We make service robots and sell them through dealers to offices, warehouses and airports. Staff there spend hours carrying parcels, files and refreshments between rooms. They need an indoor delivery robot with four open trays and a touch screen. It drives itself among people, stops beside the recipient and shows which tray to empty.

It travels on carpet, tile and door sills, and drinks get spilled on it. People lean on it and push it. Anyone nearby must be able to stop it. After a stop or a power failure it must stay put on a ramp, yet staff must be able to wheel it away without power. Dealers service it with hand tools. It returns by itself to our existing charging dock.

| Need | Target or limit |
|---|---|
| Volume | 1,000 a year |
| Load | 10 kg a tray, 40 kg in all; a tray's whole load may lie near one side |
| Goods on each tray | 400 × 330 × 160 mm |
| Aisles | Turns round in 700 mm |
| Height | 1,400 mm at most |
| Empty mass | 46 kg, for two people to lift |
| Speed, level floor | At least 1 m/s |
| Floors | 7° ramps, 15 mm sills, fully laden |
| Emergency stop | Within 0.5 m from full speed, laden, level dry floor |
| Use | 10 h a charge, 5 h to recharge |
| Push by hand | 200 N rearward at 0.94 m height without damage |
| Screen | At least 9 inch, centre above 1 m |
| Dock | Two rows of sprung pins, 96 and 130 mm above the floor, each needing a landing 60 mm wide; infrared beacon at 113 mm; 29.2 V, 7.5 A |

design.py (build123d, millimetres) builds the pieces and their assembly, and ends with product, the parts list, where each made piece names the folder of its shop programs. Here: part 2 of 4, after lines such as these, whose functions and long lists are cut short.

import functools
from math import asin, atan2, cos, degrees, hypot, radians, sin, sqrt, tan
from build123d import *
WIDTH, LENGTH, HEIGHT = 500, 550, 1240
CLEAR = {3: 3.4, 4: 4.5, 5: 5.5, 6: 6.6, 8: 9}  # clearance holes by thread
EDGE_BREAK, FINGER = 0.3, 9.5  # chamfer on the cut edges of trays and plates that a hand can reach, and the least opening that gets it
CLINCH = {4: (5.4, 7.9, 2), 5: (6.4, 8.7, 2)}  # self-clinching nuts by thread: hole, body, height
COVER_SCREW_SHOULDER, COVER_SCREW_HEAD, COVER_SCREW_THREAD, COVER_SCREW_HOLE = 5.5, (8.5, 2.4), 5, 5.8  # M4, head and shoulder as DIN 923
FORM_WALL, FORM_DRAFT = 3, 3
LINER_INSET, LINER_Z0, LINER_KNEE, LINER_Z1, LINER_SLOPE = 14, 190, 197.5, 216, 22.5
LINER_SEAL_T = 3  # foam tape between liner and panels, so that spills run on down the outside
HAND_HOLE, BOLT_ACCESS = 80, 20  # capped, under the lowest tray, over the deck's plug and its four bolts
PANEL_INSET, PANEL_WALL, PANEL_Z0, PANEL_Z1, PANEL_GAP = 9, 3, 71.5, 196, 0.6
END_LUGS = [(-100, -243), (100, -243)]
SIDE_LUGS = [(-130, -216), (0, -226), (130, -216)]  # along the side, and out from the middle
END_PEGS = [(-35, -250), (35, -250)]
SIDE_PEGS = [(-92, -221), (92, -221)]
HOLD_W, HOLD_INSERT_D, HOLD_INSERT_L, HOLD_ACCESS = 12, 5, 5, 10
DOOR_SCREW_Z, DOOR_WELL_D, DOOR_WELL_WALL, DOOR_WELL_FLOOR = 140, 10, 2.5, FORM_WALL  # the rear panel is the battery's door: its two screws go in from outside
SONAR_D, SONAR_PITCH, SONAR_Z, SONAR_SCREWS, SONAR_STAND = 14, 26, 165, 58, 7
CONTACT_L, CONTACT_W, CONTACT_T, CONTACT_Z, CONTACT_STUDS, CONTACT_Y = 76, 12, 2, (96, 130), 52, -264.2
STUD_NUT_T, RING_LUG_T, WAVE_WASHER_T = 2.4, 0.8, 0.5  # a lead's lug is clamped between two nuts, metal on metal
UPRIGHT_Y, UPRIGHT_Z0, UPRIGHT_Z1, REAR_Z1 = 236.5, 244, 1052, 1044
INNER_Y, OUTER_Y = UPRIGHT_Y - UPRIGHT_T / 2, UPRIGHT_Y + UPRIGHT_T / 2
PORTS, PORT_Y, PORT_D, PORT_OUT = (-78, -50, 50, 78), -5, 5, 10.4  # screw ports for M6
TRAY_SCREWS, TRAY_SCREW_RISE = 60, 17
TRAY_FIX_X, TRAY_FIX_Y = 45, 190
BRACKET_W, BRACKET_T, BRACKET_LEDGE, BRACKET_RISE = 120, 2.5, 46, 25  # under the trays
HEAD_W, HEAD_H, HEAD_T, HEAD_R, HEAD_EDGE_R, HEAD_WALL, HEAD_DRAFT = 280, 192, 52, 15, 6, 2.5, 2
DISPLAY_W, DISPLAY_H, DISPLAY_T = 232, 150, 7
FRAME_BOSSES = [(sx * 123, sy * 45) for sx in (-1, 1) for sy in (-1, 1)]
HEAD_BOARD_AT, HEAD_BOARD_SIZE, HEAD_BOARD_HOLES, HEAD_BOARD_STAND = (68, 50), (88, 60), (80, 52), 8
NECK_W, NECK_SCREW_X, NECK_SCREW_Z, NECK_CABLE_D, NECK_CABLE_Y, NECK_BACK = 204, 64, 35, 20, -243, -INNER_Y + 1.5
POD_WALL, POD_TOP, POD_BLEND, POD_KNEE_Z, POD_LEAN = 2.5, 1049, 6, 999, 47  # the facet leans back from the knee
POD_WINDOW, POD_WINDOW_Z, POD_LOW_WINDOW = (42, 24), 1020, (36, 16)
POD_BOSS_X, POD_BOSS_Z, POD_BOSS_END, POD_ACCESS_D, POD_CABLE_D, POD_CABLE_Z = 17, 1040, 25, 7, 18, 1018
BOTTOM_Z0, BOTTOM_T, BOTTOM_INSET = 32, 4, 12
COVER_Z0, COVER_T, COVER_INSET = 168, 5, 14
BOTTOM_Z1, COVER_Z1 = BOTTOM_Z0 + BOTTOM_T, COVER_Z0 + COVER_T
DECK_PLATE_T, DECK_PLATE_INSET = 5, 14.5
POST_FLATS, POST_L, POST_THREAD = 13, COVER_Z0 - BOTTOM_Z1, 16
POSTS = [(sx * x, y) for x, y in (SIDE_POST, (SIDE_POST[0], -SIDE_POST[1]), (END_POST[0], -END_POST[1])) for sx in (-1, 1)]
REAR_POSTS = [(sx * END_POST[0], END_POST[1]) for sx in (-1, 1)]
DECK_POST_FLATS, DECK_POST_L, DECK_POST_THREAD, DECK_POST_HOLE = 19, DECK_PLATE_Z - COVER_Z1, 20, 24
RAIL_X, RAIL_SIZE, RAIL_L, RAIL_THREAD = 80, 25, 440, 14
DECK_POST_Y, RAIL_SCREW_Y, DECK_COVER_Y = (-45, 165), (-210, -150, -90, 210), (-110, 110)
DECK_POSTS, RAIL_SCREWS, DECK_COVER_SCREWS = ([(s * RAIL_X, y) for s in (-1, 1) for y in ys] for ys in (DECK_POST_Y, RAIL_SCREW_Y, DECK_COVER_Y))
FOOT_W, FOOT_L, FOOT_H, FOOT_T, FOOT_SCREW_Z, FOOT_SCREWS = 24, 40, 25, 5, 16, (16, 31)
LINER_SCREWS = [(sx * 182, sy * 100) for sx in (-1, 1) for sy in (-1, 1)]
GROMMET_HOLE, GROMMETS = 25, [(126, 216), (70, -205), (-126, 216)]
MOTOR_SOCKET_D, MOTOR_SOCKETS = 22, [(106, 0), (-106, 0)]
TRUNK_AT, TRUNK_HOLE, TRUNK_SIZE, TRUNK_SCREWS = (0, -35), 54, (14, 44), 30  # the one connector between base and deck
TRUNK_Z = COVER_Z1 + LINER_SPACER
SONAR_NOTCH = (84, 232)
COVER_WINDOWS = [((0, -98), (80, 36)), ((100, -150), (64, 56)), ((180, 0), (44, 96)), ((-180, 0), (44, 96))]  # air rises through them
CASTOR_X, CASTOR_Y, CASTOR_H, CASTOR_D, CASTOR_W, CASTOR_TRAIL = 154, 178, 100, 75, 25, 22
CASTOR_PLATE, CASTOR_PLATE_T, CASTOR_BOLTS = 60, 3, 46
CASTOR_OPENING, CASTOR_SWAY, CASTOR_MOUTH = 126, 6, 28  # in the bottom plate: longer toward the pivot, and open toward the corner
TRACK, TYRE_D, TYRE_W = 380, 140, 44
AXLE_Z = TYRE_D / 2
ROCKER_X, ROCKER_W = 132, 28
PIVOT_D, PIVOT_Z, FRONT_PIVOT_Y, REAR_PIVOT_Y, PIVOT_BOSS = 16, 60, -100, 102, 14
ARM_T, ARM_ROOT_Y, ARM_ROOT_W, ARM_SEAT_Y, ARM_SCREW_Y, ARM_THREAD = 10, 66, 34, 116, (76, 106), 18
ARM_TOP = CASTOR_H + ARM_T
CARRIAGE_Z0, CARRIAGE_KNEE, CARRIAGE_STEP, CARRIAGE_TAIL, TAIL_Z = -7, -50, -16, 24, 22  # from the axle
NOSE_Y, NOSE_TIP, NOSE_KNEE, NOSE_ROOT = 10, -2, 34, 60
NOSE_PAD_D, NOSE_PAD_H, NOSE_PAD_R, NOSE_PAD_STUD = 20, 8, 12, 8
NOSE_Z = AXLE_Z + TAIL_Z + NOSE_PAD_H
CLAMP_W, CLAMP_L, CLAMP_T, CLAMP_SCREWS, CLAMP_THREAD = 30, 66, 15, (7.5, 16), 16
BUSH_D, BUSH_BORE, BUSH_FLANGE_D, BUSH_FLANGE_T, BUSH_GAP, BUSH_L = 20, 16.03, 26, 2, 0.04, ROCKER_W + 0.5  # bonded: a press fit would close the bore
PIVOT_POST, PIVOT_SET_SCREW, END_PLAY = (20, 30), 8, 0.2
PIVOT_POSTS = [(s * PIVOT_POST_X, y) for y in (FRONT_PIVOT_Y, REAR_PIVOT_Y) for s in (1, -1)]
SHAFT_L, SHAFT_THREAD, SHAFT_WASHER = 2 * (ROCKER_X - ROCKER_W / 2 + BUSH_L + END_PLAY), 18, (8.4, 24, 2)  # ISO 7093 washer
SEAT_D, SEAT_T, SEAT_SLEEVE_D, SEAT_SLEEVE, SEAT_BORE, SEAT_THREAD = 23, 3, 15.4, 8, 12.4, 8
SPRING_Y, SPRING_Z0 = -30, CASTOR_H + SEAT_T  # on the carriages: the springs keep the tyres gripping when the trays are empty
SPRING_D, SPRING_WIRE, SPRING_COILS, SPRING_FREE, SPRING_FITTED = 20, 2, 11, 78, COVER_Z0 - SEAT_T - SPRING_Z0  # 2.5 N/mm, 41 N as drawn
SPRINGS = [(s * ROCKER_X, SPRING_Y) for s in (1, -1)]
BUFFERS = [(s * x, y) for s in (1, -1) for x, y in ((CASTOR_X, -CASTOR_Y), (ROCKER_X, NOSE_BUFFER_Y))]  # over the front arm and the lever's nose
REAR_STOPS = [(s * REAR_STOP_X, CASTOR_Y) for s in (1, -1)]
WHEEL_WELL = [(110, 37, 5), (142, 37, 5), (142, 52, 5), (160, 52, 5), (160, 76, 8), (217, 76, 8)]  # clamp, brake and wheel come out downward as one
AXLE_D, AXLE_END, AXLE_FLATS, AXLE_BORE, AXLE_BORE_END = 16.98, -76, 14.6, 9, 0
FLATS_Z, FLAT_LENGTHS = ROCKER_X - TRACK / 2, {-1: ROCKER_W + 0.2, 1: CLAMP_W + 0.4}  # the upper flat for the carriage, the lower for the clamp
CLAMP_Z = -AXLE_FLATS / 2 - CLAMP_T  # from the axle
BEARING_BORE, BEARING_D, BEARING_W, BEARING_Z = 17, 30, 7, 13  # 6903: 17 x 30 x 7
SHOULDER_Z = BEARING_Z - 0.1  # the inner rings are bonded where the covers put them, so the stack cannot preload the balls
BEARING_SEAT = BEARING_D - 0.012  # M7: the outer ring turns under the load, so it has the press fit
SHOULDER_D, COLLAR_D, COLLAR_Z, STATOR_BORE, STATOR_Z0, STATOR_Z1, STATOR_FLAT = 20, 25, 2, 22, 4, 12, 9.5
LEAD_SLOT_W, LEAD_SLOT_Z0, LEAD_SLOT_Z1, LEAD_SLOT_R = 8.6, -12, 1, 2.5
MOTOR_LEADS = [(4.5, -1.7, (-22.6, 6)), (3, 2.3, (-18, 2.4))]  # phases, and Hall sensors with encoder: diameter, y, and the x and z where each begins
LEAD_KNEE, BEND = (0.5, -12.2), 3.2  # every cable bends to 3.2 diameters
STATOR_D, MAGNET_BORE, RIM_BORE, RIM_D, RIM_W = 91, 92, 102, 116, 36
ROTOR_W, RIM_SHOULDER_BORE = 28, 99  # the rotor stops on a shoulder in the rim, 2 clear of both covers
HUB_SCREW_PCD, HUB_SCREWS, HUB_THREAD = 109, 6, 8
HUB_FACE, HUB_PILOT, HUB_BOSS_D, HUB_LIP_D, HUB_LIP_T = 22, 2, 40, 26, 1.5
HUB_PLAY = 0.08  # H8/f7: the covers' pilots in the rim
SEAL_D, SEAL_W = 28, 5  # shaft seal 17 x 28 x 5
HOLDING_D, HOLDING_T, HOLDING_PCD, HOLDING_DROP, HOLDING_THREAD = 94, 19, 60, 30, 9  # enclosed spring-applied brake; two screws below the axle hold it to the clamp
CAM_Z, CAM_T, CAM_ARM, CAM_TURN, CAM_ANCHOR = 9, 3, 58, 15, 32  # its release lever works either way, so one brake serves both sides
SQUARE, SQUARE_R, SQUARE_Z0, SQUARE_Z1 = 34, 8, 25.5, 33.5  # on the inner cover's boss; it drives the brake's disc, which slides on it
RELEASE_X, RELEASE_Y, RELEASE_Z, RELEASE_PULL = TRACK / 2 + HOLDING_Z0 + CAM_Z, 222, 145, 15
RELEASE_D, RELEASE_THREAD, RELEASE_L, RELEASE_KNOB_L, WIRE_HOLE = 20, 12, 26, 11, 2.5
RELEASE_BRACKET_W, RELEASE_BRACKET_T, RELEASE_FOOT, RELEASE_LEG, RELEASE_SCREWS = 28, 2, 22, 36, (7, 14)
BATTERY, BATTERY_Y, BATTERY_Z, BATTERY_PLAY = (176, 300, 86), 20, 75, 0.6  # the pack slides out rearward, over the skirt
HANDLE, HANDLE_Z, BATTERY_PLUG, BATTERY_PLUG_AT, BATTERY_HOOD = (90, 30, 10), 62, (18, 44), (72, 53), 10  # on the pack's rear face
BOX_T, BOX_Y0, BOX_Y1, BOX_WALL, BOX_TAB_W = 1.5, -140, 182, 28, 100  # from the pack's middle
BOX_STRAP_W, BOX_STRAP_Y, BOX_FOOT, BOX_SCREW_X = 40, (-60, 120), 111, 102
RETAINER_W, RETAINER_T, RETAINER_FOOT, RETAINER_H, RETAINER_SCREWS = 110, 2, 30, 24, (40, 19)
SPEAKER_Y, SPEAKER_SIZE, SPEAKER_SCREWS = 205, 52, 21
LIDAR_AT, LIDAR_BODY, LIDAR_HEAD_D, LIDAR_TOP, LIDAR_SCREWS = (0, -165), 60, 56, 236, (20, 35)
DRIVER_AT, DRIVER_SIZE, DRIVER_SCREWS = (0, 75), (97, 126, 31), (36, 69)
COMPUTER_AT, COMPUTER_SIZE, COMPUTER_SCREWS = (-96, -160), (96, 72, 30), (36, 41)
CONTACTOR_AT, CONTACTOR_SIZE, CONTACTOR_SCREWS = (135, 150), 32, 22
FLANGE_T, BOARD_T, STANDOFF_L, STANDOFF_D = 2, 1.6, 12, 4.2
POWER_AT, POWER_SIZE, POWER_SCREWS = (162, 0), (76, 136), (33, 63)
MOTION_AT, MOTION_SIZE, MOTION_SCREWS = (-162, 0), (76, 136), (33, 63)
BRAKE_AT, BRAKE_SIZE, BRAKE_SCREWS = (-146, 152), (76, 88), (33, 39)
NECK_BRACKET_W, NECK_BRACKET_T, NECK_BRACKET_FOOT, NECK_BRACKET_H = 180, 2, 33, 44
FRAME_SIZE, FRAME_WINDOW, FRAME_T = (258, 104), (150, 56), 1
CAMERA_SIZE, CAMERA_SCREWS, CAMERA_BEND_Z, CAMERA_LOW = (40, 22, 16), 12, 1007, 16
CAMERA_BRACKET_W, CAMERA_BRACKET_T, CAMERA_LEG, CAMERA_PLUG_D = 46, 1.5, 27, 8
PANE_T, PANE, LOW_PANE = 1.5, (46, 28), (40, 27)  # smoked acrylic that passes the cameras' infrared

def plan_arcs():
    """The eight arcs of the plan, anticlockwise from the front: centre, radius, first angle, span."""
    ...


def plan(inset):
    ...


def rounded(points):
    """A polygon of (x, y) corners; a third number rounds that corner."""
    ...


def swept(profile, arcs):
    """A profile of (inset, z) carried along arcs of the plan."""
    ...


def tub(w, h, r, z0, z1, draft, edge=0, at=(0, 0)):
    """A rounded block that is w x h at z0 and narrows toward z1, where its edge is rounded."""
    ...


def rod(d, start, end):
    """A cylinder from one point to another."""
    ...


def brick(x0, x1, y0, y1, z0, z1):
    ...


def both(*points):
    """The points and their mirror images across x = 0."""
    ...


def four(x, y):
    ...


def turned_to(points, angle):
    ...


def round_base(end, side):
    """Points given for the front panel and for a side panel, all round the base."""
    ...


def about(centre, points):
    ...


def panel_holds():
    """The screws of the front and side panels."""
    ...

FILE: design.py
def speaker_screws():
    return [p for s in (-1, 1) for p in about((0, s * SPEAKER_Y), [(-SPEAKER_SCREWS, -SPEAKER_SCREWS), (SPEAKER_SCREWS, SPEAKER_SCREWS)])]


def bottom_outline():
    with BuildSketch() as outline:
        add(plan(BOTTOM_INSET))
        for angle in (0, 180):
            add(rounded(WHEEL_WELL + [(x, -y, r) for x, y, r in reversed(WHEEL_WELL)]), rotation=angle, mode=Mode.SUBTRACT)
        with Locations(four(CASTOR_X, CASTOR_Y - CASTOR_SWAY / 2)):
            SlotCenterToCenter(CASTOR_SWAY, CASTOR_OPENING, rotation=90, mode=Mode.SUBTRACT)
        with Locations(four(CASTOR_X - CASTOR_MOUTH + CASTOR_OPENING / 2, CASTOR_Y - CASTOR_MOUTH + CASTOR_OPENING / 2)):
            Rectangle(CASTOR_OPENING, CASTOR_OPENING, mode=Mode.SUBTRACT)
        with Locations((0, -SPEAKER_Y), (0, SPEAKER_Y)), GridLocations(1, 10, 1, 3):
            SlotOverall(32, 5, mode=Mode.SUBTRACT)
        for spots, d in ((POSTS + REAR_POSTS + PIVOT_POSTS, CLEAR[6]), (panel_holds(), HOLD_ACCESS), (round_base(END_PEGS, SIDE_PEGS), CLEAR[5])):
            with Locations(spots):
                Circle(d / 2, mode=Mode.SUBTRACT)
    return outline.sketch


def bottom_taps():
    return {3: speaker_screws()}


def plate(outline, thickness, drilled=None):
    """A flat piece with further holes, given as {diameter: places}."""
    with BuildPart() as flat:
        with BuildSketch():
            add(outline)
            for d, spots in (drilled or {}).items():
                with Locations(spots):
                    Circle(d / 2, mode=Mode.SUBTRACT)
        extrude(amount=thickness)
    return flat.part


def open_edges(face):
    """A plate's outline, then the openings that a finger enters."""
    return [face.outer_wire(), *(wire for wire in face.inner_wires() if wire.bounding_box().size.X > FINGER)]


def edges_broken(flat):
    """The plate with these edges chamfered on both faces."""
    with BuildPart() as piece:
        add(flat)
        chamfer([edge for face in piece.faces().filter_by(Plane.XY) for wire in open_edges(face) for edge in wire.edges()], EDGE_BREAK)
    return piece.part


def make_bottom_plate():
    return edges_broken(plate(bottom_outline(), BOTTOM_T, bottom_taps()))


def box_screws():
    return both(*((BOX_SCREW_X, y) for y in BOX_STRAP_Y))


def board_screws():
    return about(POWER_AT, four(*POWER_SCREWS)) + about(MOTION_AT, four(*MOTION_SCREWS)) + about(BRAKE_AT, four(*BRAKE_SCREWS))


def trunk_screws():
    return about(TRUNK_AT, [(0, -TRUNK_SCREWS), (0, TRUNK_SCREWS)])


def unit_screws():
    return about(DRIVER_AT, four(*DRIVER_SCREWS)) + about(COMPUTER_AT, four(*COMPUTER_SCREWS)) + about(CONTACTOR_AT, both((CONTACTOR_SCREWS, 0)))


def release_screws():
    return both(*about((RELEASE_X, RELEASE_Y - RELEASE_SCREWS[1]), both((RELEASE_SCREWS[0], 0))))


def cover_outline():
    with BuildSketch() as outline:
        add(plan(COVER_INSET))
        with Locations((0, -SONAR_NOTCH[1])):
            RectangleRounded(SONAR_NOTCH[0], LENGTH / 4, 6, align=(Align.CENTER, Align.MAX), mode=Mode.SUBTRACT)
        for spots, d in ((POSTS + REAR_POSTS + PIVOT_POSTS, CLEAR[6]), (DECK_POSTS, CLEAR[8]), (GROMMETS, GROMMET_HOLE), (MOTOR_SOCKETS, MOTOR_SOCKET_D + 0.4)):
            with Locations(spots):
                Circle(d / 2, mode=Mode.SUBTRACT)
        for at, size in COVER_WINDOWS:
            with Locations(at):
                RectangleRounded(*size, 12, mode=Mode.SUBTRACT)
    return outline.sketch


def cover_taps():
    return {6: BUFFERS + REAR_STOPS, 4: SPRINGS + LINER_SCREWS + trunk_screws() + unit_screws() + release_screws() + about((0, BATTERY_Y), box_screws()),
            3: about(LIDAR_AT, four(*LIDAR_SCREWS))}


def cover_clinches():
    """Holes for the boards' standoffs and the panels' studs."""
    return {STANDOFF_D: board_screws(), 4: round_base(END_LUGS, SIDE_LUGS)}


def make_cover_plate():
    taps, clinches = cover_taps(), cover_clinches()
    return plate(cover_outline(), COVER_T, {d: taps.get(d, []) + clinches.get(d, []) for d in {**taps, **clinches}})


def upright_bolts():
    return [(x, s * (UPRIGHT_Y - PORT_Y)) for s in (-1, 1) for x in PORTS]


def foot_screws():
    return [(sx * TRAY_SCREWS / 2, sy * (INNER_Y - y)) for sy in (-1, 1) for sx in (-1, 1) for y in FOOT_SCREWS]


def deck_outline():
    with BuildSketch() as outline:
        add(plan(DECK_PLATE_INSET))
        for spots, d in ((upright_bolts(), CLEAR[6]), (DECK_POSTS, CLEAR[8]), (RAIL_SCREWS + foot_screws(), CLEAR[5]), ([TRUNK_AT], TRUNK_HOLE)):
            with Locations(spots):
                Circle(d / 2, mode=Mode.SUBTRACT)
    return outline.sketch


def make_deck_plate():
    return edges_broken(plate(deck_outline(), DECK_PLATE_T))


def rail_holes():
    """Mouth, direction, diameter as finished, depth, tapped or not."""
    up, down = (0, 0, 1), (0, 0, -1)
    return ([((0, y, 0), up, CLEAR[8], RAIL_SIZE, False) for y in DECK_POST_Y] + [((0, y, 0), up, 5, RAIL_THREAD, True) for y in RAIL_SCREW_Y]
            + [((0, y, RAIL_SIZE), down, 4, RAIL_THREAD, True) for y in DECK_COVER_Y])


def drills(holes):
    return [rod(d, at, Vector(at) + Vector(way) * depth) for at, way, d, depth, tapped in holes]


def make_deck_rail():
    with BuildPart() as rail:
        with BuildSketch():
            Rectangle(RAIL_SIZE, RAIL_L)
            for ys, core in ((RAIL_SCREW_Y, 4.2), (DECK_COVER_Y, 3.3)):  # the tap drills go right through
                with Locations([(0, y) for y in ys]):
                    Circle(core / 2, mode=Mode.SUBTRACT)
        extrude(amount=RAIL_SIZE)
        add(drills(rail_holes()), mode=Mode.SUBTRACT)
    return rail.part


def foot_holes():
    return [((0, 0, FOOT_SCREW_Z), (0, 1, 0), CLEAR[5], FOOT_T + 1, False), *(((0, y, 0), (0, 0, 1), 5, FOOT_T + 1, True) for y in FOOT_SCREWS)]


def make_upright_foot():
    with BuildPart() as foot:
        with BuildSketch(Plane.YZ):
            add(rounded([(0, 0), (FOOT_L, 0), (FOOT_L, FOOT_T), (FOOT_T, FOOT_T), (FOOT_T, FOOT_H), (0, FOOT_H)]))
        extrude(amount=FOOT_W / 2, both=True)
        add(drills(foot_holes()), mode=Mode.SUBTRACT)
    return foot.part


def turned(profile):
    """A round piece from its half section of (radius, z)."""
    with BuildPart() as piece:
        with BuildSketch(Plane.XZ):
            add(rounded(profile))
        revolve(axis=Axis.Z)
    return piece.part


def pillar(d, length, thread, deep, edge=0.5):
    """A round bar, tapped at both ends; the tap drill goes 5 deeper than the thread."""
    core = {6: 5, 8: 6.8}[thread] / 2
    end = [(0, deep + 5 + 0.6 * core), (core, deep + 5), (core, deep), (thread / 2, deep), (thread / 2, 0), (d / 2 - edge, 0), (d / 2, edge)]
    return turned(end + [(r, length - z) for r, z in reversed(end)])


def hexagon_post(flats, length, thread, deep):
    """A spanner holds it while its screws are turned."""
    with BuildPart() as post:
        add(pillar(flats / cos(radians(30)) + 2, length, thread, deep, 1.8))
        add(hexagon(flats, 0, length), mode=Mode.INTERSECT)
    return post.part


def make_post():
    return hexagon_post(POST_FLATS, POST_L, 6, POST_THREAD)


def rear_post_holes():
    return [((0, POST_FLATS / 2, DOOR_SCREW_Z - BOTTOM_Z1), (0, -1, 0), 4, POST_FLATS + 1, True)]


def make_rear_post():
    with BuildPart() as post:
        add(hexagon_post(POST_FLATS, POST_L, 6, POST_THREAD))
        add(drills(rear_post_holes()), mode=Mode.SUBTRACT)
    return post.part


def make_deck_post():
    return hexagon_post(DECK_POST_FLATS, DECK_POST_L, 8, DECK_POST_THREAD)


# ======== Folded brackets. Each is given by the line of its middle plane in x and z, and bent to a radius of one thickness.

def fold_section(line, t):
    points = [Vector(p) for p in line]
    ways = [(b - a).normalized() for a, b in zip(points, points[1:])]
    sides = []
    for s in (1, -1):
        side = []
        for k, p in enumerate(points):
            a, b = ways[max(k - 1, 0)], ways[min(k, len(ways) - 1)]
            q = p + Vector(-(a + b).Y, (a + b).X) * (s * t / 2 / (1 + a.dot(b)))
            side.append((q.X, q.Y, t if s * a.cross(b).Z > 0 else 2 * t) if 0 < k < len(ways) else (q.X, q.Y))
        sides.append(side)
    return rounded(sides[0] + sides[1][::-1])


def folded(line, t, width):
    with BuildPart() as strip:
        with BuildSketch(Plane.XZ):
            add(fold_section(line, t))
        extrude(amount=width / 2, both=True)
    return strip.part


def angle_line(ledge, rise, t):
    return [(t / 2, rise), (t / 2, t / 2), (ledge, t / 2)]


BOX_HALF = [(BATTERY[0] / 2 + BATTERY_PLAY + BOX_T / 2, z) for z in (-BOX_T / 2, COVER_Z0 - BATTERY_Z - BOX_T / 2)]
BOX_LINE, BOX_WALL_LINE = ([(-x, z) for x, z in reversed(half)] + half for half in (BOX_HALF + [(BOX_FOOT, BOX_HALF[1][1])], [BOX_HALF[0], (BOX_HALF[0][0], BOX_WALL)]))
BOX_TAB_LINE = [(x - BATTERY[1] / 2 - BOX_T, z - BOX_T) for x, z in angle_line(BOX_TAB_W, BOX_WALL + BOX_T, BOX_T)]
RETAINER_LINE = angle_line(RETAINER_FOOT, RETAINER_H, RETAINER_T)
RETAINER_NUTS = both((RETAINER_SCREWS[0], BATTERY[1] / 2 + RETAINER_SCREWS[1]))


def make_battery_box():
    """A tray with low walls and a stop at its front. It hangs from the cover plate by four straps."""
    with BuildPart() as box:
        with Locations((0, (BOX_Y0 + BOX_Y1) / 2)):
            add(folded(BOX_WALL_LINE, BOX_T, BOX_Y1 - BOX_Y0))
        with Locations([(0, y) for y in BOX_STRAP_Y]):
            add(folded(BOX_LINE, BOX_T, BOX_STRAP_W))
        add(folded(BOX_TAB_LINE, BOX_T, BOX_TAB_W), rotation=(0, 0, 90))
        for spots, d in ((box_screws(), CLEAR[4]), (RETAINER_NUTS, CLINCH[5][0])):
            with Locations(spots):
                Cylinder(d / 2, 3 * BATTERY[2], mode=Mode.SUBTRACT)
    return box.part


def make_battery_retainer():
    with BuildPart() as retainer:
        add(folded(RETAINER_LINE, RETAINER_T, RETAINER_W))
        with Locations([(RETAINER_SCREWS[1], s * RETAINER_SCREWS[0]) for s in (-1, 1)]):
            Cylinder(CLEAR[5] / 2, 4 * RETAINER_T, mode=Mode.SUBTRACT)
    return retainer.part


RELEASE_LINE = angle_line(RELEASE_FOOT, RELEASE_LEG, RELEASE_BRACKET_T)
RELEASE_FOOT_HOLES = [(RELEASE_SCREWS[1], s * RELEASE_SCREWS[0]) for s in (-1, 1)]
RELEASE_DROP, RELEASE_HOLE = COVER_Z0 - RELEASE_Z, RELEASE_THREAD + 0.4


def make_release_bracket():
    """It hangs under the cover plate, so the rear panel comes off without the knobs."""
    with BuildPart() as bracket:
        add(folded(RELEASE_LINE, RELEASE_BRACKET_T, RELEASE_BRACKET_W))
        with Locations(RELEASE_FOOT_HOLES):
            Cylinder(CLEAR[4] / 2, 4 * RELEASE_BRACKET_T, mode=Mode.SUBTRACT)
        with Locations(Plane.YZ), Locations((0, RELEASE_DROP)):
            Cylinder(RELEASE_HOLE / 2, 4 * RELEASE_BRACKET_T, mode=Mode.SUBTRACT)
    return bracket.part


BRACKET_LINE = angle_line(BRACKET_LEDGE, BRACKET_RISE + BRACKET_T, BRACKET_T)
BRACKET_NUTS = [(INNER_Y - TRAY_FIX_Y, s * TRAY_FIX_X) for s in (-1, 1)]


def make_tray_bracket():
    with BuildPart() as bracket:
        add(folded(BRACKET_LINE, BRACKET_T, BRACKET_W))
        with Locations(BRACKET_NUTS):
            Cylinder(CLINCH[5][0] / 2, 4 * BRACKET_T, mode=Mode.SUBTRACT)
        with Locations(Plane.YZ), Locations(both((TRAY_SCREWS / 2, TRAY_SCREW_RISE + BRACKET_T))):
            Cylinder(CLEAR[5] / 2, 4 * BRACKET_T, mode=Mode.SUBTRACT)
    return bracket.part


NECK_LINE = angle_line(NECK_BRACKET_FOOT, NECK_BRACKET_H, NECK_BRACKET_T)
NECK_INSIDE = NECK_BACK - HEAD_WALL
NECK_FOOT_HOLES = [((NECK_INSIDE + UPRIGHT_Y - PORT_Y, y), CLEAR[6]) for y in PORTS] + [((NECK_INSIDE - NECK_CABLE_Y, 0), NECK_CABLE_D)]


def make_head_bracket():
    with BuildPart() as bracket:
        add(folded(NECK_LINE, NECK_BRACKET_T, NECK_BRACKET_W))
        for at, d in NECK_FOOT_HOLES:
            with Locations(at):
                Cylinder(d / 2, 4 * NECK_BRACKET_T, mode=Mode.SUBTRACT)
        with Locations(Plane.YZ), Locations(both((NECK_SCREW_X, NECK_SCREW_Z - HEAD_WALL))):
            Cylinder(CLINCH[4][0] / 2, 4 * NECK_BRACKET_T, mode=Mode.SUBTRACT)
    return bracket.part


# The camera bracket's x runs down from its bend, and the cameras lie on its z = 0 side.
CAMERA_KNEE = Rot(0, -POD_LEAN, 0)
CAMERA_KNEE_X = -CAMERA_BRACKET_T / 2 * tan(radians(POD_LEAN / 2))
CAMERA_LINE = [(CAMERA_BEND_Z - POD_BOSS_Z - 5, CAMERA_BRACKET_T / 2), (CAMERA_KNEE_X, CAMERA_BRACKET_T / 2),
               (CAMERA_KNEE_X + CAMERA_LEG * cos(radians(POD_LEAN)), CAMERA_BRACKET_T / 2 + CAMERA_LEG * sin(radians(POD_LEAN)))]
CAMERA_SEATS = [Pos(CAMERA_BEND_Z - POD_WINDOW_Z, 0, 0), CAMERA_KNEE * Pos(CAMERA_LOW, 0, 0)]
CAMERA_HOLES = [(0, CAMERA_PLUG_D), (-CAMERA_SCREWS, CLEAR[3]), (CAMERA_SCREWS, CLEAR[3])]


def make_camera_bracket():
    with BuildPart() as bracket:
        add(folded(CAMERA_LINE, CAMERA_BRACKET_T, CAMERA_BRACKET_W))
        for y, d in CAMERA_HOLES:
            with Locations(CAMERA_SEATS), Locations((0, y)):
                Cylinder(d / 2, 3 * CAMERA_BRACKET_T, mode=Mode.SUBTRACT)
        with Locations([(CAMERA_BEND_Z - POD_BOSS_Z, s * POD_BOSS_X) for s in (-1, 1)]):
            Cylinder(CLEAR[3] / 2, 3 * CAMERA_BRACKET_T, mode=Mode.SUBTRACT)
    return bracket.part


def oblong(size, radius, holes=None):
    with BuildSketch() as outline:
        RectangleRounded(*size, radius)
        for d, spots in (holes or {}).items():
            with Locations(spots):
                Circle(d / 2, mode=Mode.SUBTRACT)
    return outline.sketch


def frame_outline():
    with BuildSketch() as outline:
        add(oblong(FRAME_SIZE, 5, {CLEAR[3]: FRAME_BOSSES}))
        RectangleRounded(*FRAME_WINDOW, 8, mode=Mode.SUBTRACT)
    return outline.sketch


def make_display_frame():
    return plate(frame_outline(), FRAME_T)


def make_front_pane():
    return plate(oblong(PANE, 4), PANE_T)


def make_low_pane():
    return plate(oblong(LOW_PANE, 5), PANE_T)


def contact_outline():
    with BuildSketch() as outline:
        SlotOverall(CONTACT_L, CONTACT_W)
    return outline.sketch


def make_contact():
    return plate(contact_outline(), CONTACT_T, {3: both((CONTACT_STUDS / 2, 0))})


def make_power_board():
    return plate(oblong(POWER_SIZE, 3), BOARD_T, {3.2: four(*POWER_SCREWS)})


def make_motion_board():
    return plate(oblong(MOTION_SIZE, 3), BOARD_T, {3.2: four(*MOTION_SCREWS)})


def make_brake_board():
    return plate(oblong(BRAKE_SIZE, 3), BOARD_T, {3.2: four(*BRAKE_SCREWS)})


# ======== Suspension and hub wheel

def pivot_post_holes():
    """For the screws at both ends and for the set screw: mouth, direction, diameter as finished, depth, tapped or not."""
    rise = PIVOT_Z - BOTTOM_Z1
    return [((0, 0, 0), (0, 0, 1), 6, rise, True), ((0, 0, POST_L), (0, 0, -1), 6, POST_THREAD, True), ((0, -PIVOT_POST[1] / 2, rise), (0, 1, 0), 6, PIVOT_POST[1] / 2, True)]


def make_pivot_post():
    """It ties the two plates together and holds one end of a shaft."""
    with BuildPart() as post:
        with BuildSketch():
            Rectangle(*PIVOT_POST)
        extrude(amount=POST_L)
        add(drills(pivot_post_holes()), mode=Mode.SUBTRACT)
        add(Pos(0, 0, POST_L) * Rot(180, 0, 0) * blind_thread(6, 5, POST_THREAD), mode=Mode.SUBTRACT)
        add(Pos(0, 0, PIVOT_Z - BOTTOM_Z1) * cross_bore(BUSH_BORE, PIVOT_POST[0]), mode=Mode.SUBTRACT)
    return post.part


def make_pivot_shaft():
    return pillar(PIVOT_D, SHAFT_L, 8, SHAFT_THREAD)


def blind_thread(d, core, deep):
    """A tapped hole from z = 0 upward; its tap drill goes 4 deeper."""
    return turned([(0, 0), (d / 2, 0), (d / 2, deep), (core / 2, deep), (core / 2, deep + 4), (0, deep + 4 + 0.18 * core)])


def cross_bore(d, width):
    """A bore along x, with a lead-in at both ends."""
    half = [(d / 2, width / 2 - 0.5), (d / 2 + 0.5, width / 2), (0, width / 2)]
    return turned(half + [(r, -z) for r, z in reversed(half)]).rotate(Axis.Y, 90)


def holding_screws():
    """The brake's two screws, as y and z from the axle."""
    return both(*turned_to([(HOLDING_PCD / 2, 0)], -HOLDING_DROP))


def carriage_outline():
    """In y and z from the axle: the seat for arm and spring, the pivot's boss, the clamp's face, and the low tail that the lever bears on."""
    seat, boss = CASTOR_H - AXLE_Z, PIVOT_Z - PIVOT_BOSS - AXLE_Z
    return rounded([(-ARM_SEAT_Y, seat, 2), (-ARM_SEAT_Y, boss, 13), (FRONT_PIVOT_Y + PIVOT_BOSS, boss, 12), (CARRIAGE_KNEE, CARRIAGE_Z0, 12), (CARRIAGE_TAIL, CARRIAGE_Z0, 2),
                    (CARRIAGE_TAIL, TAIL_Z, 2), (CARRIAGE_STEP + seat - TAIL_Z, TAIL_Z, 10), (CARRIAGE_STEP, seat, 3)])


def lever_outline():
    """In y and z from its pivot: the boss, the arm's seat, and the nose that reaches over the carriage's tail."""
    boss = PIVOT_Z - PIVOT_BOSS
    corners = [(NOSE_KNEE + NOSE_Z - boss, boss, 12), (ARM_SEAT_Y, boss, 13), (ARM_SEAT_Y, CASTOR_H, 2), (NOSE_ROOT, CASTOR_H, 10), (NOSE_ROOT - ARM_T, ARM_TOP, 3),
               (NOSE_TIP, ARM_TOP, 2), (NOSE_TIP, NOSE_Z, 2), (NOSE_KNEE, NOSE_Z, 10)]
    return rounded([(y - REAR_PIVOT_Y, z - PIVOT_Z, radius) for y, z, radius in corners])


def rocker(outline, pivot, seat, screws):
    """A block that is alike on both faces, so that it serves either side: seat for the bush, two threads for the arm."""
    with BuildPart() as block:
        with BuildSketch(Plane.YZ):
            add(outline)
        extrude(amount=ROCKER_W / 2, both=True)
        add(Pos(0, *pivot) * cross_bore(BUSH_D, ROCKER_W), mode=Mode.SUBTRACT)
        with Locations([Pos(0, y, seat) * Rot(180, 0, 0) for y in screws]):
            add(blind_thread(8, 6.8, ARM_THREAD), mode=Mode.SUBTRACT)
    return block.part


CARRIAGE_HOLES = (FRONT_PIVOT_Y, PIVOT_Z - AXLE_Z), CASTOR_H - AXLE_Z, [-y for y in ARM_SCREW_Y]
LEVER_HOLES = (0, 0), CASTOR_H - PIVOT_Z, [y - REAR_PIVOT_Y for y in ARM_SCREW_Y]


def make_carriage():
    """The axle's upper flat bears on the floor of the channel; the clamp stands clear of the block and squeezes the lower flat."""
    with BuildPart() as block:
        add(rocker(carriage_outline(), *CARRIAGE_HOLES))
        add(brick(-ROCKER_W, ROCKER_W, -AXLE_D / 2 - 0.05, AXLE_D / 2 + 0.05, CARRIAGE_Z0, AXLE_FLATS / 2), mode=Mode.SUBTRACT)
        with Locations([(x, y, CARRIAGE_Z0) for x, y in four(*CLAMP_SCREWS)]):
            add(blind_thread(5, 4.2, CLAMP_THREAD), mode=Mode.SUBTRACT)
        with Locations(Pos(0, SPRING_Y, CASTOR_H - AXLE_Z) * Rot(180, 0, 0)):
            add(blind_thread(4, 3.3, SEAT_THREAD), mode=Mode.SUBTRACT)
    return block.part


def make_lever():
    with BuildPart() as block:
        add(rocker(lever_outline(), *LEVER_HOLES))
        with Locations((0, NOSE_Y - REAR_PIVOT_Y, NOSE_Z - PIVOT_Z)):  # thread for the pad
            Cylinder(6 / 2, ARM_TOP - NOSE_Z, align=(Align.CENTER, Align.CENTER, Align.MIN), mode=Mode.SUBTRACT)
    return block.part

def arm_outline():
    """From the castor's axis. Turned over, the one plate serves all four corners."""
    half, inner, root = CASTOR_PLATE / 2, ROCKER_X - ROCKER_W / 2 - CASTOR_X, ARM_ROOT_Y - CASTOR_Y
    return rounded([(inner, root, 5), (inner + ARM_ROOT_W, root, 5), (half, -half - 4, 10), (half, half, 6), (inner, half, 6)])


ARM_SCREWS = [(ROCKER_X - CASTOR_X, y - CASTOR_Y) for y in ARM_SCREW_Y]
ARM_TAPS = {6: four(CASTOR_BOLTS / 2, CASTOR_BOLTS / 2)}


def make_castor_arm():
    return plate(arm_outline(), ARM_T, {CLEAR[8]: ARM_SCREWS, **ARM_TAPS})


def clamp_holes():
    """Up through it for its own screws, and across it for the brake's."""
    return ([((x, y, 0), (0, 0, 1), CLEAR[5], CLAMP_T, False) for x, y in four(*CLAMP_SCREWS)]
            + [((-CLAMP_W / 2, y, z - CLAMP_Z), (1, 0, 0), CLEAR[4], CLAMP_W, False) for y, z in holding_screws()])


def make_axle_clamp():
    """It carries the brake, 1 clear of the carriage: its four screws alone hold wheel and brake in the robot."""
    with BuildPart() as clamp:
        with BuildSketch():
            Rectangle(CLAMP_W, CLAMP_L)
        extrude(amount=CLAMP_T)
        add(drills(clamp_holes()), mode=Mode.SUBTRACT)
    return clamp.part


def flanged(bore, d, length, flange_d, flange_t, lead):
    """Half section of a sleeve that stands on its flange, which lies below z = 0."""
    return [(bore / 2 + 0.3, -flange_t), (flange_d / 2, -flange_t), (flange_d / 2, 0), (d / 2, 0), (d / 2, length - lead), (d / 2 - lead / 2, length), (bore / 2, length), (bore / 2, 0.3 - flange_t)]


BUSH_SECTION = flanged(BUSH_BORE, BUSH_D - BUSH_GAP, BUSH_L, BUSH_FLANGE_D, BUSH_FLANGE_T, 1)
SEAT_DRAFT = 0.3
SEAT_SECTION = [(COVER_SCREW_HOLE / 2, -SEAT_T), (SEAT_D / 2, -SEAT_T), (SEAT_D / 2 - 0.1, 0), (SEAT_SLEEVE_D / 2, 0, 0.3), (SEAT_SLEEVE_D / 2 - SEAT_DRAFT, SEAT_SLEEVE), (SEAT_BORE / 2, SEAT_SLEEVE),
                (SEAT_BORE / 2 - SEAT_DRAFT, 0), (COVER_SCREW_HOLE / 2 + 0.1, 0)]


def make_bush():
    return turned(BUSH_SECTION)


def make_spring_seat():
    return turned(SEAT_SECTION)


def ring(bore, d, z0, z1):
    return turned([(bore / 2, z0), (d / 2, z0), (d / 2, z1), (bore / 2, z1)])


def make_spring():
    return ring(SPRING_D - 2 * SPRING_WIRE, SPRING_D, 0, SPRING_FITTED)


AXLE_TIP = BEARING_Z + BEARING_W
AXLE_INNER = [(AXLE_D / 2 - 0.8, AXLE_END), (AXLE_D / 2, AXLE_END + 1.5), (AXLE_D / 2, -SHOULDER_Z), (SHOULDER_D / 2, -SHOULDER_Z), (SHOULDER_D / 2, COLLAR_Z), (COLLAR_D / 2, COLLAR_Z)]
AXLE_OUTER = [(COLLAR_D / 2, STATOR_Z0), (STATOR_BORE / 2 - 0.02, STATOR_Z0), (STATOR_BORE / 2 - 0.02, STATOR_Z1 - 0.5), (STATOR_BORE / 2 - 0.5, STATOR_Z1), (SHOULDER_D / 2, STATOR_Z1),
              (SHOULDER_D / 2, SHOULDER_Z), (AXLE_D / 2, SHOULDER_Z), (AXLE_D / 2, AXLE_TIP - 0.6), (AXLE_D / 2 - 0.6, AXLE_TIP)]


def lead_slot(deep, play=0):
    with BuildPart() as slot:
        with BuildSketch(Plane.YZ):
            with Locations((0, (LEAD_SLOT_Z0 + LEAD_SLOT_Z1) / 2)):
                RectangleRounded(LEAD_SLOT_W - play, LEAD_SLOT_Z1 - LEAD_SLOT_Z0 - play, LEAD_SLOT_R)
        extrude(amount=-deep)
    return slot.part


def make_axle():
    """Hollow for the leads, which leave through a slot beside the stator. Flats take the torque at the stator and at the clamp."""
    bore = [(0, AXLE_BORE_END + 0.3 * AXLE_BORE), (AXLE_BORE / 2, AXLE_BORE_END), (AXLE_BORE / 2, AXLE_END)]
    with BuildPart() as axle:
        add(turned(AXLE_INNER + AXLE_OUTER + [(0, AXLE_TIP)] + bore))
        for s, length in FLAT_LENGTHS.items():
            add(brick(s * AXLE_FLATS / 2, s * AXLE_D, -AXLE_D, AXLE_D, FLATS_Z - length / 2, FLATS_Z + length / 2), mode=Mode.SUBTRACT)
        add(brick(-STATOR_FLAT, -AXLE_D, -AXLE_D, AXLE_D, STATOR_Z0, BEARING_Z), mode=Mode.SUBTRACT)
        add(lead_slot(AXLE_D), mode=Mode.SUBTRACT)
    return axle.part


def hub_spots():
    return [turned_to([(HUB_SCREW_PCD / 2, 0)], 360 * k / HUB_SCREWS)[0] for k in range(HUB_SCREWS)]


RIM_INSIDE = [(RIM_BORE / 2 + 0.4, RIM_W / 2), (RIM_BORE / 2, RIM_W / 2 - 0.4), (RIM_BORE / 2, -ROTOR_W / 2), (RIM_SHOULDER_BORE / 2, -ROTOR_W / 2),
              (RIM_SHOULDER_BORE / 2, 0.4 - RIM_W / 2), (RIM_SHOULDER_BORE / 2 + 0.4, -RIM_W / 2)]


def make_rim():
    half = [(RIM_D / 2, RIM_W / 2 - 0.4), (RIM_D / 2 - 0.4, RIM_W / 2)]
    tapped = turned([(0, 0), (1.5, 0), (1.5, HUB_THREAD), (1.25, HUB_THREAD), (1.25, HUB_THREAD + 2), (0, HUB_THREAD + 2.75)])
    with BuildPart() as rim:
        add(turned(half + RIM_INSIDE + [(r, -z) for r, z in reversed(half)]))
        for turn in (0, 180):
            with Locations(Rot(turn, 0, 0)), Locations([(x, y, -RIM_W / 2) for x, y in hub_spots()]):
                add(tapped, mode=Mode.SUBTRACT)
    return rim.part


# The side of a hub cover that faces the motor: bearing seat, encoder boss, and the pilot in the rim.
HUB_D = RIM_D - 0.6
HUB_SEAT = [(HUB_LIP_D / 2, AXLE_TIP), (BEARING_SEAT / 2, AXLE_TIP), (BEARING_SEAT / 2, BEARING_Z + 0.4), (BEARING_SEAT / 2 + 0.4, BEARING_Z)]
SEAL_Z = AXLE_TIP + HUB_LIP_T
OUTER_CAP, INNER_CAP = SEAL_Z + 2.5, SQUARE_Z1


def hub_inside(bore):
    pilot = (bore - HUB_PLAY) / 2
    return [(HUB_BOSS_D / 2 - 0.4, BEARING_Z), (HUB_BOSS_D / 2, BEARING_Z + 0.4), (HUB_BOSS_D / 2, RIM_W / 2 - HUB_PILOT), (pilot - 0.4, RIM_W / 2 - HUB_PILOT),
            (pilot, RIM_W / 2 - HUB_PILOT + 0.4), (pilot, RIM_W / 2), (HUB_D / 2, RIM_W / 2)]


def hub_outside(cap):
    cone = [(HUB_D / 2, HUB_FACE - 0.4), (HUB_D / 2 - 0.4, HUB_FACE), (HUB_BOSS_D / 2 + OUTER_CAP - HUB_FACE, HUB_FACE), (HUB_BOSS_D / 2, OUTER_CAP)]
    return cone + [(HUB_BOSS_D / 2, cap - 0.8), (HUB_BOSS_D / 2 - 0.8, cap)] * (cap > OUTER_CAP)


def hub_cover(middle, cap, bore):
    with BuildPart() as cover:
        add(turned(HUB_SEAT + hub_inside(bore) + hub_outside(cap) + middle))
        with Locations(hub_spots()):
            Cylinder(CLEAR[3] / 2, 2 * RIM_W, mode=Mode.SUBTRACT)
    return cover.part


def make_outer_hub_cover():
    return hub_cover([(0, OUTER_CAP), (0, SEAL_Z), (HUB_LIP_D / 2, SEAL_Z)], OUTER_CAP, RIM_BORE)


def make_inner_hub_cover():
    with BuildPart() as cover:
        add(hub_cover([(SEAL_D / 2 + 0.4, INNER_CAP), (SEAL_D / 2, INNER_CAP - 0.4), (SEAL_D / 2, SEAL_Z), (HUB_LIP_D / 2, SEAL_Z)], INNER_CAP, RIM_SHOULDER_BORE))
        with BuildSketch(Plane.XY.offset(SQUARE_Z0)):
            Circle(HUB_BOSS_D)
            RectangleRounded(SQUARE, SQUARE, SQUARE_R, mode=Mode.SUBTRACT)
        extrude(amount=SQUARE_Z1 - SQUARE_Z0, mode=Mode.SUBTRACT)
    return cover.part


# ======== Bought parts

def union(*solids, less=()):
    with BuildPart() as piece:
        for solid in solids:
            add(solid)
        if less:
            add(list(less), mode=Mode.SUBTRACT)
    return piece.part


def disc(d, z0, z1, at=(0, 0)):
    return rod(d, (*at, z0), (*at, z1))


def slab(w, l, z0, z1, radius=2, holes=None, at=(0, 0)):
    with BuildPart() as block:
        with BuildSketch(Plane((*at, z0))):
            add(oblong((w, l), radius, holes))
        extrude(amount=z1 - z0)
    return block.part


def hexagon(flats, z0, z1):
    with BuildPart() as bar:
        with BuildSketch(Plane.XY.offset(z0)):
            RegularPolygon(flats / 2, 6, major_radius=False)
        extrude(amount=z1 - z0)
    return bar.part


@functools.cache
def make_screw(name):
    """A screw by its standard's name; the head bears on z = 0."""
    kind, size = name.split()
    d, length = map(float, size.lstrip("M").split("x"))
    wide, high = {"ISO7380": {3: (5.7, 1.65), 4: (7.6, 2.2), 5: (9.5, 2.75), 6: (10.5, 3.3), 8: (14, 4.4)}, "ISO4762": {3: (5.5, 3), 4: (7, 4), 5: (8.5, 5), 6: (10, 6)}, "TAPPING": {2.9: (5.5, 2.4)}}[kind][d]
    top = [(wide / 2, 0.9 * high), (0.45 * wide, high)] if kind == "ISO4762" else [(wide / 2, 0.2 * high), (0.4 * wide, 0.65 * high), (0.24 * wide, high)]
    return union(turned([(0, -length), (d / 2, -length), (d / 2, 0), (wide / 2, 0), *top, (0, high)]), less=[hexagon(0.62 * d, 0.45 * high, high)])


def make_spacer(thread, flats, length, stud):
    return union(hexagon(flats, 0, length), disc(thread, -stud, 0), less=[disc(thread, length - 3 * thread, length)])


def make_panel_nut(thread):
    return union(hexagon(thread + 4, 0, 3), less=[disc(thread, 0, 3)])


def make_panel_part(thread, head, body, cap=None):
    """A part for a round panel hole: its flange bears on z = 0 and its threaded body points to +z."""
    return union(disc(thread + 4, -head, 0), disc(thread, 0, 12), disc(thread - 2, 12, body), *([turned(cap)] if cap else []))


def make_grommet(hole, t, bore=None, rise=1.5):
    """For a wall from z = 0 to t; it is pushed in from above."""
    r, inner = hole / 2, (bore or 0.8 * hole) / 2
    return turned([(inner, -1.5), (r - 0.4, -1.5), (r + 0.6, 0), (r, 0), (r, t), (r + 1.5, t), (r + 1.5, t + rise), (inner, t + rise)])


def make_bolt_cap():
    r, inner = BOLT_ACCESS / 2 + 0.15, BOLT_ACCESS / 2 - 2
    return turned([(inner, -2.8), (r - 0.5, -2.8), (r, -2), (r, 0), (r + 2, 0), (r + 2, 3.5, 2), (0, 3.5), (0, 2), (inner, 2)])


def make_liner_seal():
    """Drawn free: the panels squeeze it by a third."""
    lean = (PANEL_Z1 - LINER_Z0) * tan(radians(FORM_DRAFT))
    return swept(rounded([(LINER_INSET - LINER_SEAL_T, LINER_Z0), (LINER_INSET, LINER_Z0), (LINER_INSET + lean, PANEL_Z1), (LINER_INSET - LINER_SEAL_T + lean, PANEL_Z1)]), plan_arcs())


def make_cover_screw(grip):
    """Its head lies on the plastic at z = 0, and its shoulder seats on the metal under it."""
    wide, high = COVER_SCREW_HEAD
    head = turned([(0, 0), (wide / 2, 0), (wide / 2, high, 0.8), (0, high)])
    return union(disc(4, -grip - COVER_SCREW_THREAD, -grip), disc(COVER_SCREW_SHOULDER, -grip, 0), head, less=[hexagon(2.5, high - 2, high)])


def make_nose_pad():
    """Its flat back lies on z = 0, with the stud above it."""
    with BuildPart() as pad:
        add(disc(NOSE_PAD_D, -NOSE_PAD_H, 0))
        with Locations((0, 0, NOSE_PAD_R - NOSE_PAD_H)):
            Sphere(NOSE_PAD_R, mode=Mode.INTERSECT)
        add(disc(6, 0, NOSE_PAD_STUD))
    return pad.part


def make_release_barrel():
    """Its body bears on z = 0 and its thread points to +z. The knob's collar runs in a chamber, whose ends are its stops."""
    return union(disc(RELEASE_D, -RELEASE_L, 0), disc(RELEASE_THREAD, 0, 12), disc(RELEASE_THREAD - 2, 12, RELEASE_L),
                 less=[disc(6.1, -RELEASE_L, 0), disc(9, -RELEASE_PULL, 3), disc(WIRE_HOLE, 0, RELEASE_L)])


def make_release_knob():
    end = -RELEASE_L - RELEASE_KNOB_L
    return turned([(0, 3), (4.4, 3), (4.4, 0), (3, 0), (3, -RELEASE_L - 0.5), (5, -RELEASE_L - 0.5), (5, end + 5), (RELEASE_D / 2, end + 5, 1), (RELEASE_D / 2, end, 2), (0, end)])


def make_thumb_screw():
    return union(disc(5, -8, 0), disc(10, 0, 7.5), disc(20, 7.5, 11.5))


def make_ring_lug():
    return union(ring(3.2, 6.5, 0, RING_LUG_T), brick(2.5, 8, -2, 2, 0, RING_LUG_T), rod(3.6, (7, 0, 1.8), (14, 0, 1.8)))


def make_clinch_nut(thread):
    hole, body, high = CLINCH[thread]
    return turned([(thread / 2, -0.9), (hole / 2, -0.9), (hole / 2, 0), (body / 2, 0), (body / 2, high), (thread / 2, high)])


def make_potting():
    """Silicone round the leads: it seals the hollow axle, keeps them off its edges and takes their pull."""
    with BuildPart() as potting:
        add([disc(AXLE_BORE - 0.04, AXLE_END - 2, AXLE_BORE_END), lead_slot(SHOULDER_D / 2 - 1, 0.04)])
        for d, y, (x, z) in MOTOR_LEADS:
            with BuildLine():
                way = FilletPolyline((LEAD_KNEE[0], y, AXLE_END - 3), (LEAD_KNEE[0], y, LEAD_KNEE[1]), (x, y, z), radius=BEND * d)
            with BuildSketch(Plane((LEAD_KNEE[0], y, AXLE_END - 3))):
                Circle(d / 2 + 0.03)
            sweep(path=way, mode=Mode.SUBTRACT)
    return potting.part


def socket_hood(size, top):
    w, l = size
    return union(slab(w, l, 0, top), less=[slab(w - 4, l - 4, top - 8, top, 1), brick(-3, 3, -l, l, top - 7, top - 4)])


def make_trunk_socket():
    flange = slab(TRUNK_SIZE[0], 2 * TRUNK_SCREWS + 10, 0, FLANGE_T, 3, {CLEAR[4]: [(0, -TRUNK_SCREWS), (0, TRUNK_SCREWS)]})
    return union(flange, socket_hood(TRUNK_SIZE, UPRIGHT_Z0 - TRUNK_Z))


def make_plug(size):
    w, l = size
    end = l / 2 - 2
    with BuildPart() as barbs:
        with BuildSketch(Plane.YZ):
            add(rounded([(-end + 0.1, -6.9), (end - 0.1, -6.9), (end + 0.5, -4.05), (-end - 0.5, -4.05)]))
        extrude(amount=2.8, both=True)
    return union(slab(w - 4.1, l - 4.1, -8, 0, 1), slab(w + 2, l + 2, 0, 16), barbs.part)


def make_tyre():
    half = [(TYRE_D / 2, 5), (TYRE_D / 2 - 2, 5.5), (TYRE_D / 2 - 2, 7.5), (TYRE_D / 2, 8), (TYRE_D / 2, TYRE_W / 2, 6), (RIM_D / 2 + 0.03, TYRE_W / 2)]
    return turned(half + [(r, -z, *rest) for r, z, *rest in reversed(half)])


def make_stator():
    """Eighteen wound teeth on a web with a flatted bore."""
    web = turned([(0, STATOR_Z0), (16, STATOR_Z0), (16, 6), (31, 6), (31, -12), (34, -12), (34, 12), (31, 12), (31, 11), (16, 11), (16, STATOR_Z1), (0, STATOR_Z1)])
    shoes = ring(STATOR_D - 5, STATOR_D, -12, 12)
    coils = [Rot(0, 0, 20 * k) * brick(33, 43.5, -5, 5, -15, 15) for k in range(18)]
    return union(web, shoes, *coils, less=[union(disc(STATOR_BORE, 0, 20), less=[brick(-STATOR_FLAT - 0.02, -20, -20, 20, 0, 20)])])


def make_rotor():
    """Twenty magnets in a back iron."""
    gaps = [Rot(0, 0, 18 * k) * brick(MAGNET_BORE / 2 - 1, MAGNET_BORE / 2 + 2, -0.7, 0.7, -13, 13) for k in range(20)]
    return union(ring(MAGNET_BORE + 4.5, RIM_BORE - 0.06, -ROTOR_W / 2, ROTOR_W / 2), ring(MAGNET_BORE, MAGNET_BORE + 5, -12, 12), less=gaps)


def make_brake_magnet():
    """Coil, springs and armature, piloted on the axle, in a case that closes round the disc. Two lugs anchor the release cable's sheath."""
    r, bore, cam = HOLDING_D / 2, AXLE_D / 2 + 0.03, CAM_T / 2 + 0.1
    case = turned([(bore, 0), (r, 0), (r, HOLDING_T), (22, HOLDING_T), (22, HOLDING_T - 2), (r - 3, HOLDING_T - 2), (r - 3, 12), (22, 12), (22, 6), (bore, 6)])
    lugs = [brick(-CAM_ANCHOR, -CAM_ARM - 4, s * (CAM_ANCHOR - 4), s * CAM_ANCHOR, CAM_Z - 6, CAM_Z + 3) for s in (-1, 1)]
    return union(case, *lugs, less=[ring(HOLDING_D - 6, HOLDING_D + 0.4, CAM_Z - cam, CAM_Z + cam), rod(WIRE_HOLE, (-CAM_ARM, -r, CAM_Z), (-CAM_ARM, r, CAM_Z)),
                                    *(disc(4, 0, HOLDING_THREAD, (-z, y)) for y, z in holding_screws())])


def make_brake_lever():
    """A cam ring with an arm: turned, it draws the armature off the disc and opens the brake's switch."""
    z0, z1 = CAM_Z - CAM_T / 2, CAM_Z + CAM_T / 2
    return union(ring(HOLDING_D - 5.9, HOLDING_D, z0, z1), brick(1 - HOLDING_D / 2, -CAM_ARM - 4, -4, 4, z0, z1))


def make_brake_disc():
    return union(disc(HOLDING_D - 14, 12.15, HOLDING_T - 2.15), less=[slab(SQUARE + 0.08, SQUARE + 0.08, 0, HOLDING_T, SQUARE_R)])


def make_castor_plate():
    top = CASTOR_H - CASTOR_PLATE_T
    return union(slab(CASTOR_PLATE, CASTOR_PLATE, top, CASTOR_H, 5, {CLEAR[6]: four(CASTOR_BOLTS / 2, CASTOR_BOLTS / 2)}), disc(44, top - 7, top), disc(12, top - 15, top), disc(26, top - 18, top - 15))


def make_castor_fork():
    crown = CASTOR_H - CASTOR_PLATE_T - 7.1
    with BuildPart() as fork:
        with BuildSketch(Plane.YZ):
            add(rounded([(-16, crown - 7.8), (CASTOR_TRAIL - 7, CASTOR_D / 2 - 8, 6), (CASTOR_TRAIL + 9, CASTOR_D / 2 - 8, 6), (CASTOR_TRAIL + 9, CASTOR_D / 2 + 14), (16, crown - 7.8)]))
        extrude(amount=CASTOR_W / 2 + 4, both=True)
        add(brick(-CASTOR_W / 2 - 1.5, CASTOR_W / 2 + 1.5, -40, 40, 0, crown), mode=Mode.SUBTRACT)
        add(ring(12.1, 46, crown - 7.8, crown))
        add(rod(8, (-CASTOR_W / 2 - 5, CASTOR_TRAIL, CASTOR_D / 2), (CASTOR_W / 2 + 5, CASTOR_TRAIL, CASTOR_D / 2)))
    return fork.part


def make_castor_wheel():
    half = [(CASTOR_D / 2, CASTOR_W / 2, 5), (CASTOR_D / 2 - 9, CASTOR_W / 2), (CASTOR_D / 2 - 11, 8), (11, 8), (9, CASTOR_W / 2 + 1.3), (4.04, CASTOR_W / 2 + 1.3)]
    return turned(half + [(r, -z, *rest) for r, z, *rest in reversed(half)])


def battery_socket():
    """A frame on the pack's rear face, z pointing aft."""
    return Pos(BATTERY_PLUG_AT[0], BATTERY[1] / 2, BATTERY_PLUG_AT[1]) * Rot(-90, 0, 0)


def make_battery():
    """Its rounded edges slip under the foam pad and clear the tray's bends."""
    (w, l, h), (grip, reach, bar) = BATTERY, HANDLE
    handle = union(slab(grip + 2 * bar, 2 * (reach + bar / 2), HANDLE_Z - bar / 2, HANDLE_Z + bar / 2, 12, at=(-bar, l / 2)), less=[slab(grip, 2 * reach - bar, 0, h, 6, at=(-bar, l / 2))])
    return union(tub(w, l, 8, h / 2, h, 0, 5), tub(w, l, 8, h / 2, 0, 0, 3), handle, battery_socket() * socket_hood(BATTERY_PLUG, BATTERY_HOOD))


def boxed_unit(size, screws, sockets):
    """A cased unit on a mounting flange, with its sockets as (x0, x1, y0, y1, z0, z1)."""
    w, l, h = size
    return union(slab(w, 2 * screws[1] + 11, 0, FLANGE_T, 3, {CLEAR[4]: four(*screws)}), slab(w, l, 0, h - 5, 3), *(brick(*s) for s in sockets),
                 *(brick(x - 1, x + 1, -l / 2 + 3, l / 2 - 3, h - 5, h) for x in range(-40, 41, 8)))


def make_servo_driver():
    side = DRIVER_SIZE[0] / 2
    return boxed_unit(DRIVER_SIZE, DRIVER_SCREWS, [(s * side, s * (side + 6), y0, y1, 11, 23) for s in (-1, 1) for y0, y1 in ((-60, -26), (-20, -4), (14, 40))])


def make_computer():
    """All its sockets face aft, with 60 of free room for their plugs."""
    end = COMPUTER_SIZE[1] / 2
    return boxed_unit(COMPUTER_SIZE, COMPUTER_SCREWS, [(-30, 30, end, end + 3, 7, 24)])


def make_contactor():
    size = CONTACTOR_SIZE
    return union(slab(2 * CONTACTOR_SCREWS + 10, 14, 0, FLANGE_T, 3, {CLEAR[4]: both((CONTACTOR_SCREWS, 0))}), slab(size, size, 0, size, 3), brick(-13, 13, -size / 2 - 4, size / 2 + 4, 14, 26))


def make_lidar():
    neck = LINER_Z1 - FORM_WALL - COVER_Z1 - 3
    head = turned([(0, neck), (LIDAR_HEAD_D / 2, neck), (LIDAR_HEAD_D / 2, LINER_Z1 - COVER_Z1 + 3), (LIDAR_HEAD_D / 2 - 3, LIDAR_TOP - COVER_Z1, 2), (0, LIDAR_TOP - COVER_Z1)])
    return union(slab(LIDAR_BODY, 2 * LIDAR_SCREWS[1] + 10, 0, FLANGE_T, 4, {CLEAR[3]: four(*LIDAR_SCREWS)}), slab(LIDAR_BODY, LIDAR_BODY, 0, neck, 6), head, brick(-7, 7, 0, LIDAR_BODY / 2 + 3, 10, 20))


def make_speaker():
    frame = slab(SPEAKER_SIZE, SPEAKER_SIZE, 0, FLANGE_T, 5, {CLEAR[3]: four(SPEAKER_SCREWS, SPEAKER_SCREWS)})
    return union(frame, turned([(0, 1), (24, 1), (24, 4), (15, 14), (15, 22), (0, 22)]), less=[turned([(0, 0), (21, 0), (7, 9), (0, 7)])])


def make_sonar():
    board = slab(SONAR_SCREWS + 8, 20, 0, BOARD_T, 2, {CLEAR[3]: both((SONAR_SCREWS / 2, 0))})
    return union(board, *(disc(SONAR_D, -SONAR_STAND - 4, 0, at) for at in both((SONAR_PITCH / 2, 0))), brick(-6, 6, -9, -3, 0, 8))


def make_camera():
    w, h, t = CAMERA_SIZE
    return union(slab(h, w, -t, 0, 3), disc(CAMERA_PLUG_D - 2, 0, 3), less=[disc(3, -6, 0, (0, s * CAMERA_SCREWS)) for s in (-1, 1)] + [disc(8, -t, 1 - t, (0, s * 9)) for s in (-1, 1)])


def make_head_board():
    w, h = HEAD_BOARD_SIZE
    board = slab(w, h, 0, BOARD_T, 3, {CLEAR[3]: four(HEAD_BOARD_HOLES[0] / 2, HEAD_BOARD_HOLES[1] / 2)})
    return union(board, brick(-34, 34, -h / 2, -h / 2 + 12, 0, 11), brick(-w / 2, -w / 2 + 8, -16, 18, 0, 8), *(brick(x - 0.8, x + 0.8, -8, 22, 0, 12) for x in range(-10, 21, 5)), brick(-11, 21, -8, 22, 0, 5))


def make_display():
    return union(slab(DISPLAY_W, DISPLAY_H, -DISPLAY_T, 0, 3), brick(-30, 0, -22, -12, -DISPLAY_T - 5, 0))


# ======== Cables

def lead(d, colour, *corners):
    """A cable through corners (x, y, z), each rounded to a little over three diameters. A fourth item names the body that carries the corner."""
    points, owners = [Vector(*c[:3]) for c in corners], [c[3] if len(c) > 3 else "chassis" for c in corners]
    ways = [(b - a).normalized() for a, b in zip(points, points[1:])]
    through = [(owners[0], points[0], ways[0])]
    for owner, point, a, b in zip(owners[1:], points[1:], ways, ways[1:]):
        reach = BEND * d * tan(radians(a.get_angle(b)) / 2)
        through += [(owner, point - a * reach, a), (owner, point + b * reach, b)]
    through.append((owners[-1], points[-1], ways[-1]))
    return {"d": d, "finish": colour + " rubber", "through": [[owner, [round(v, 2) for v in p], [round(v, 4) for v in way]] for owner, p, way in through]}
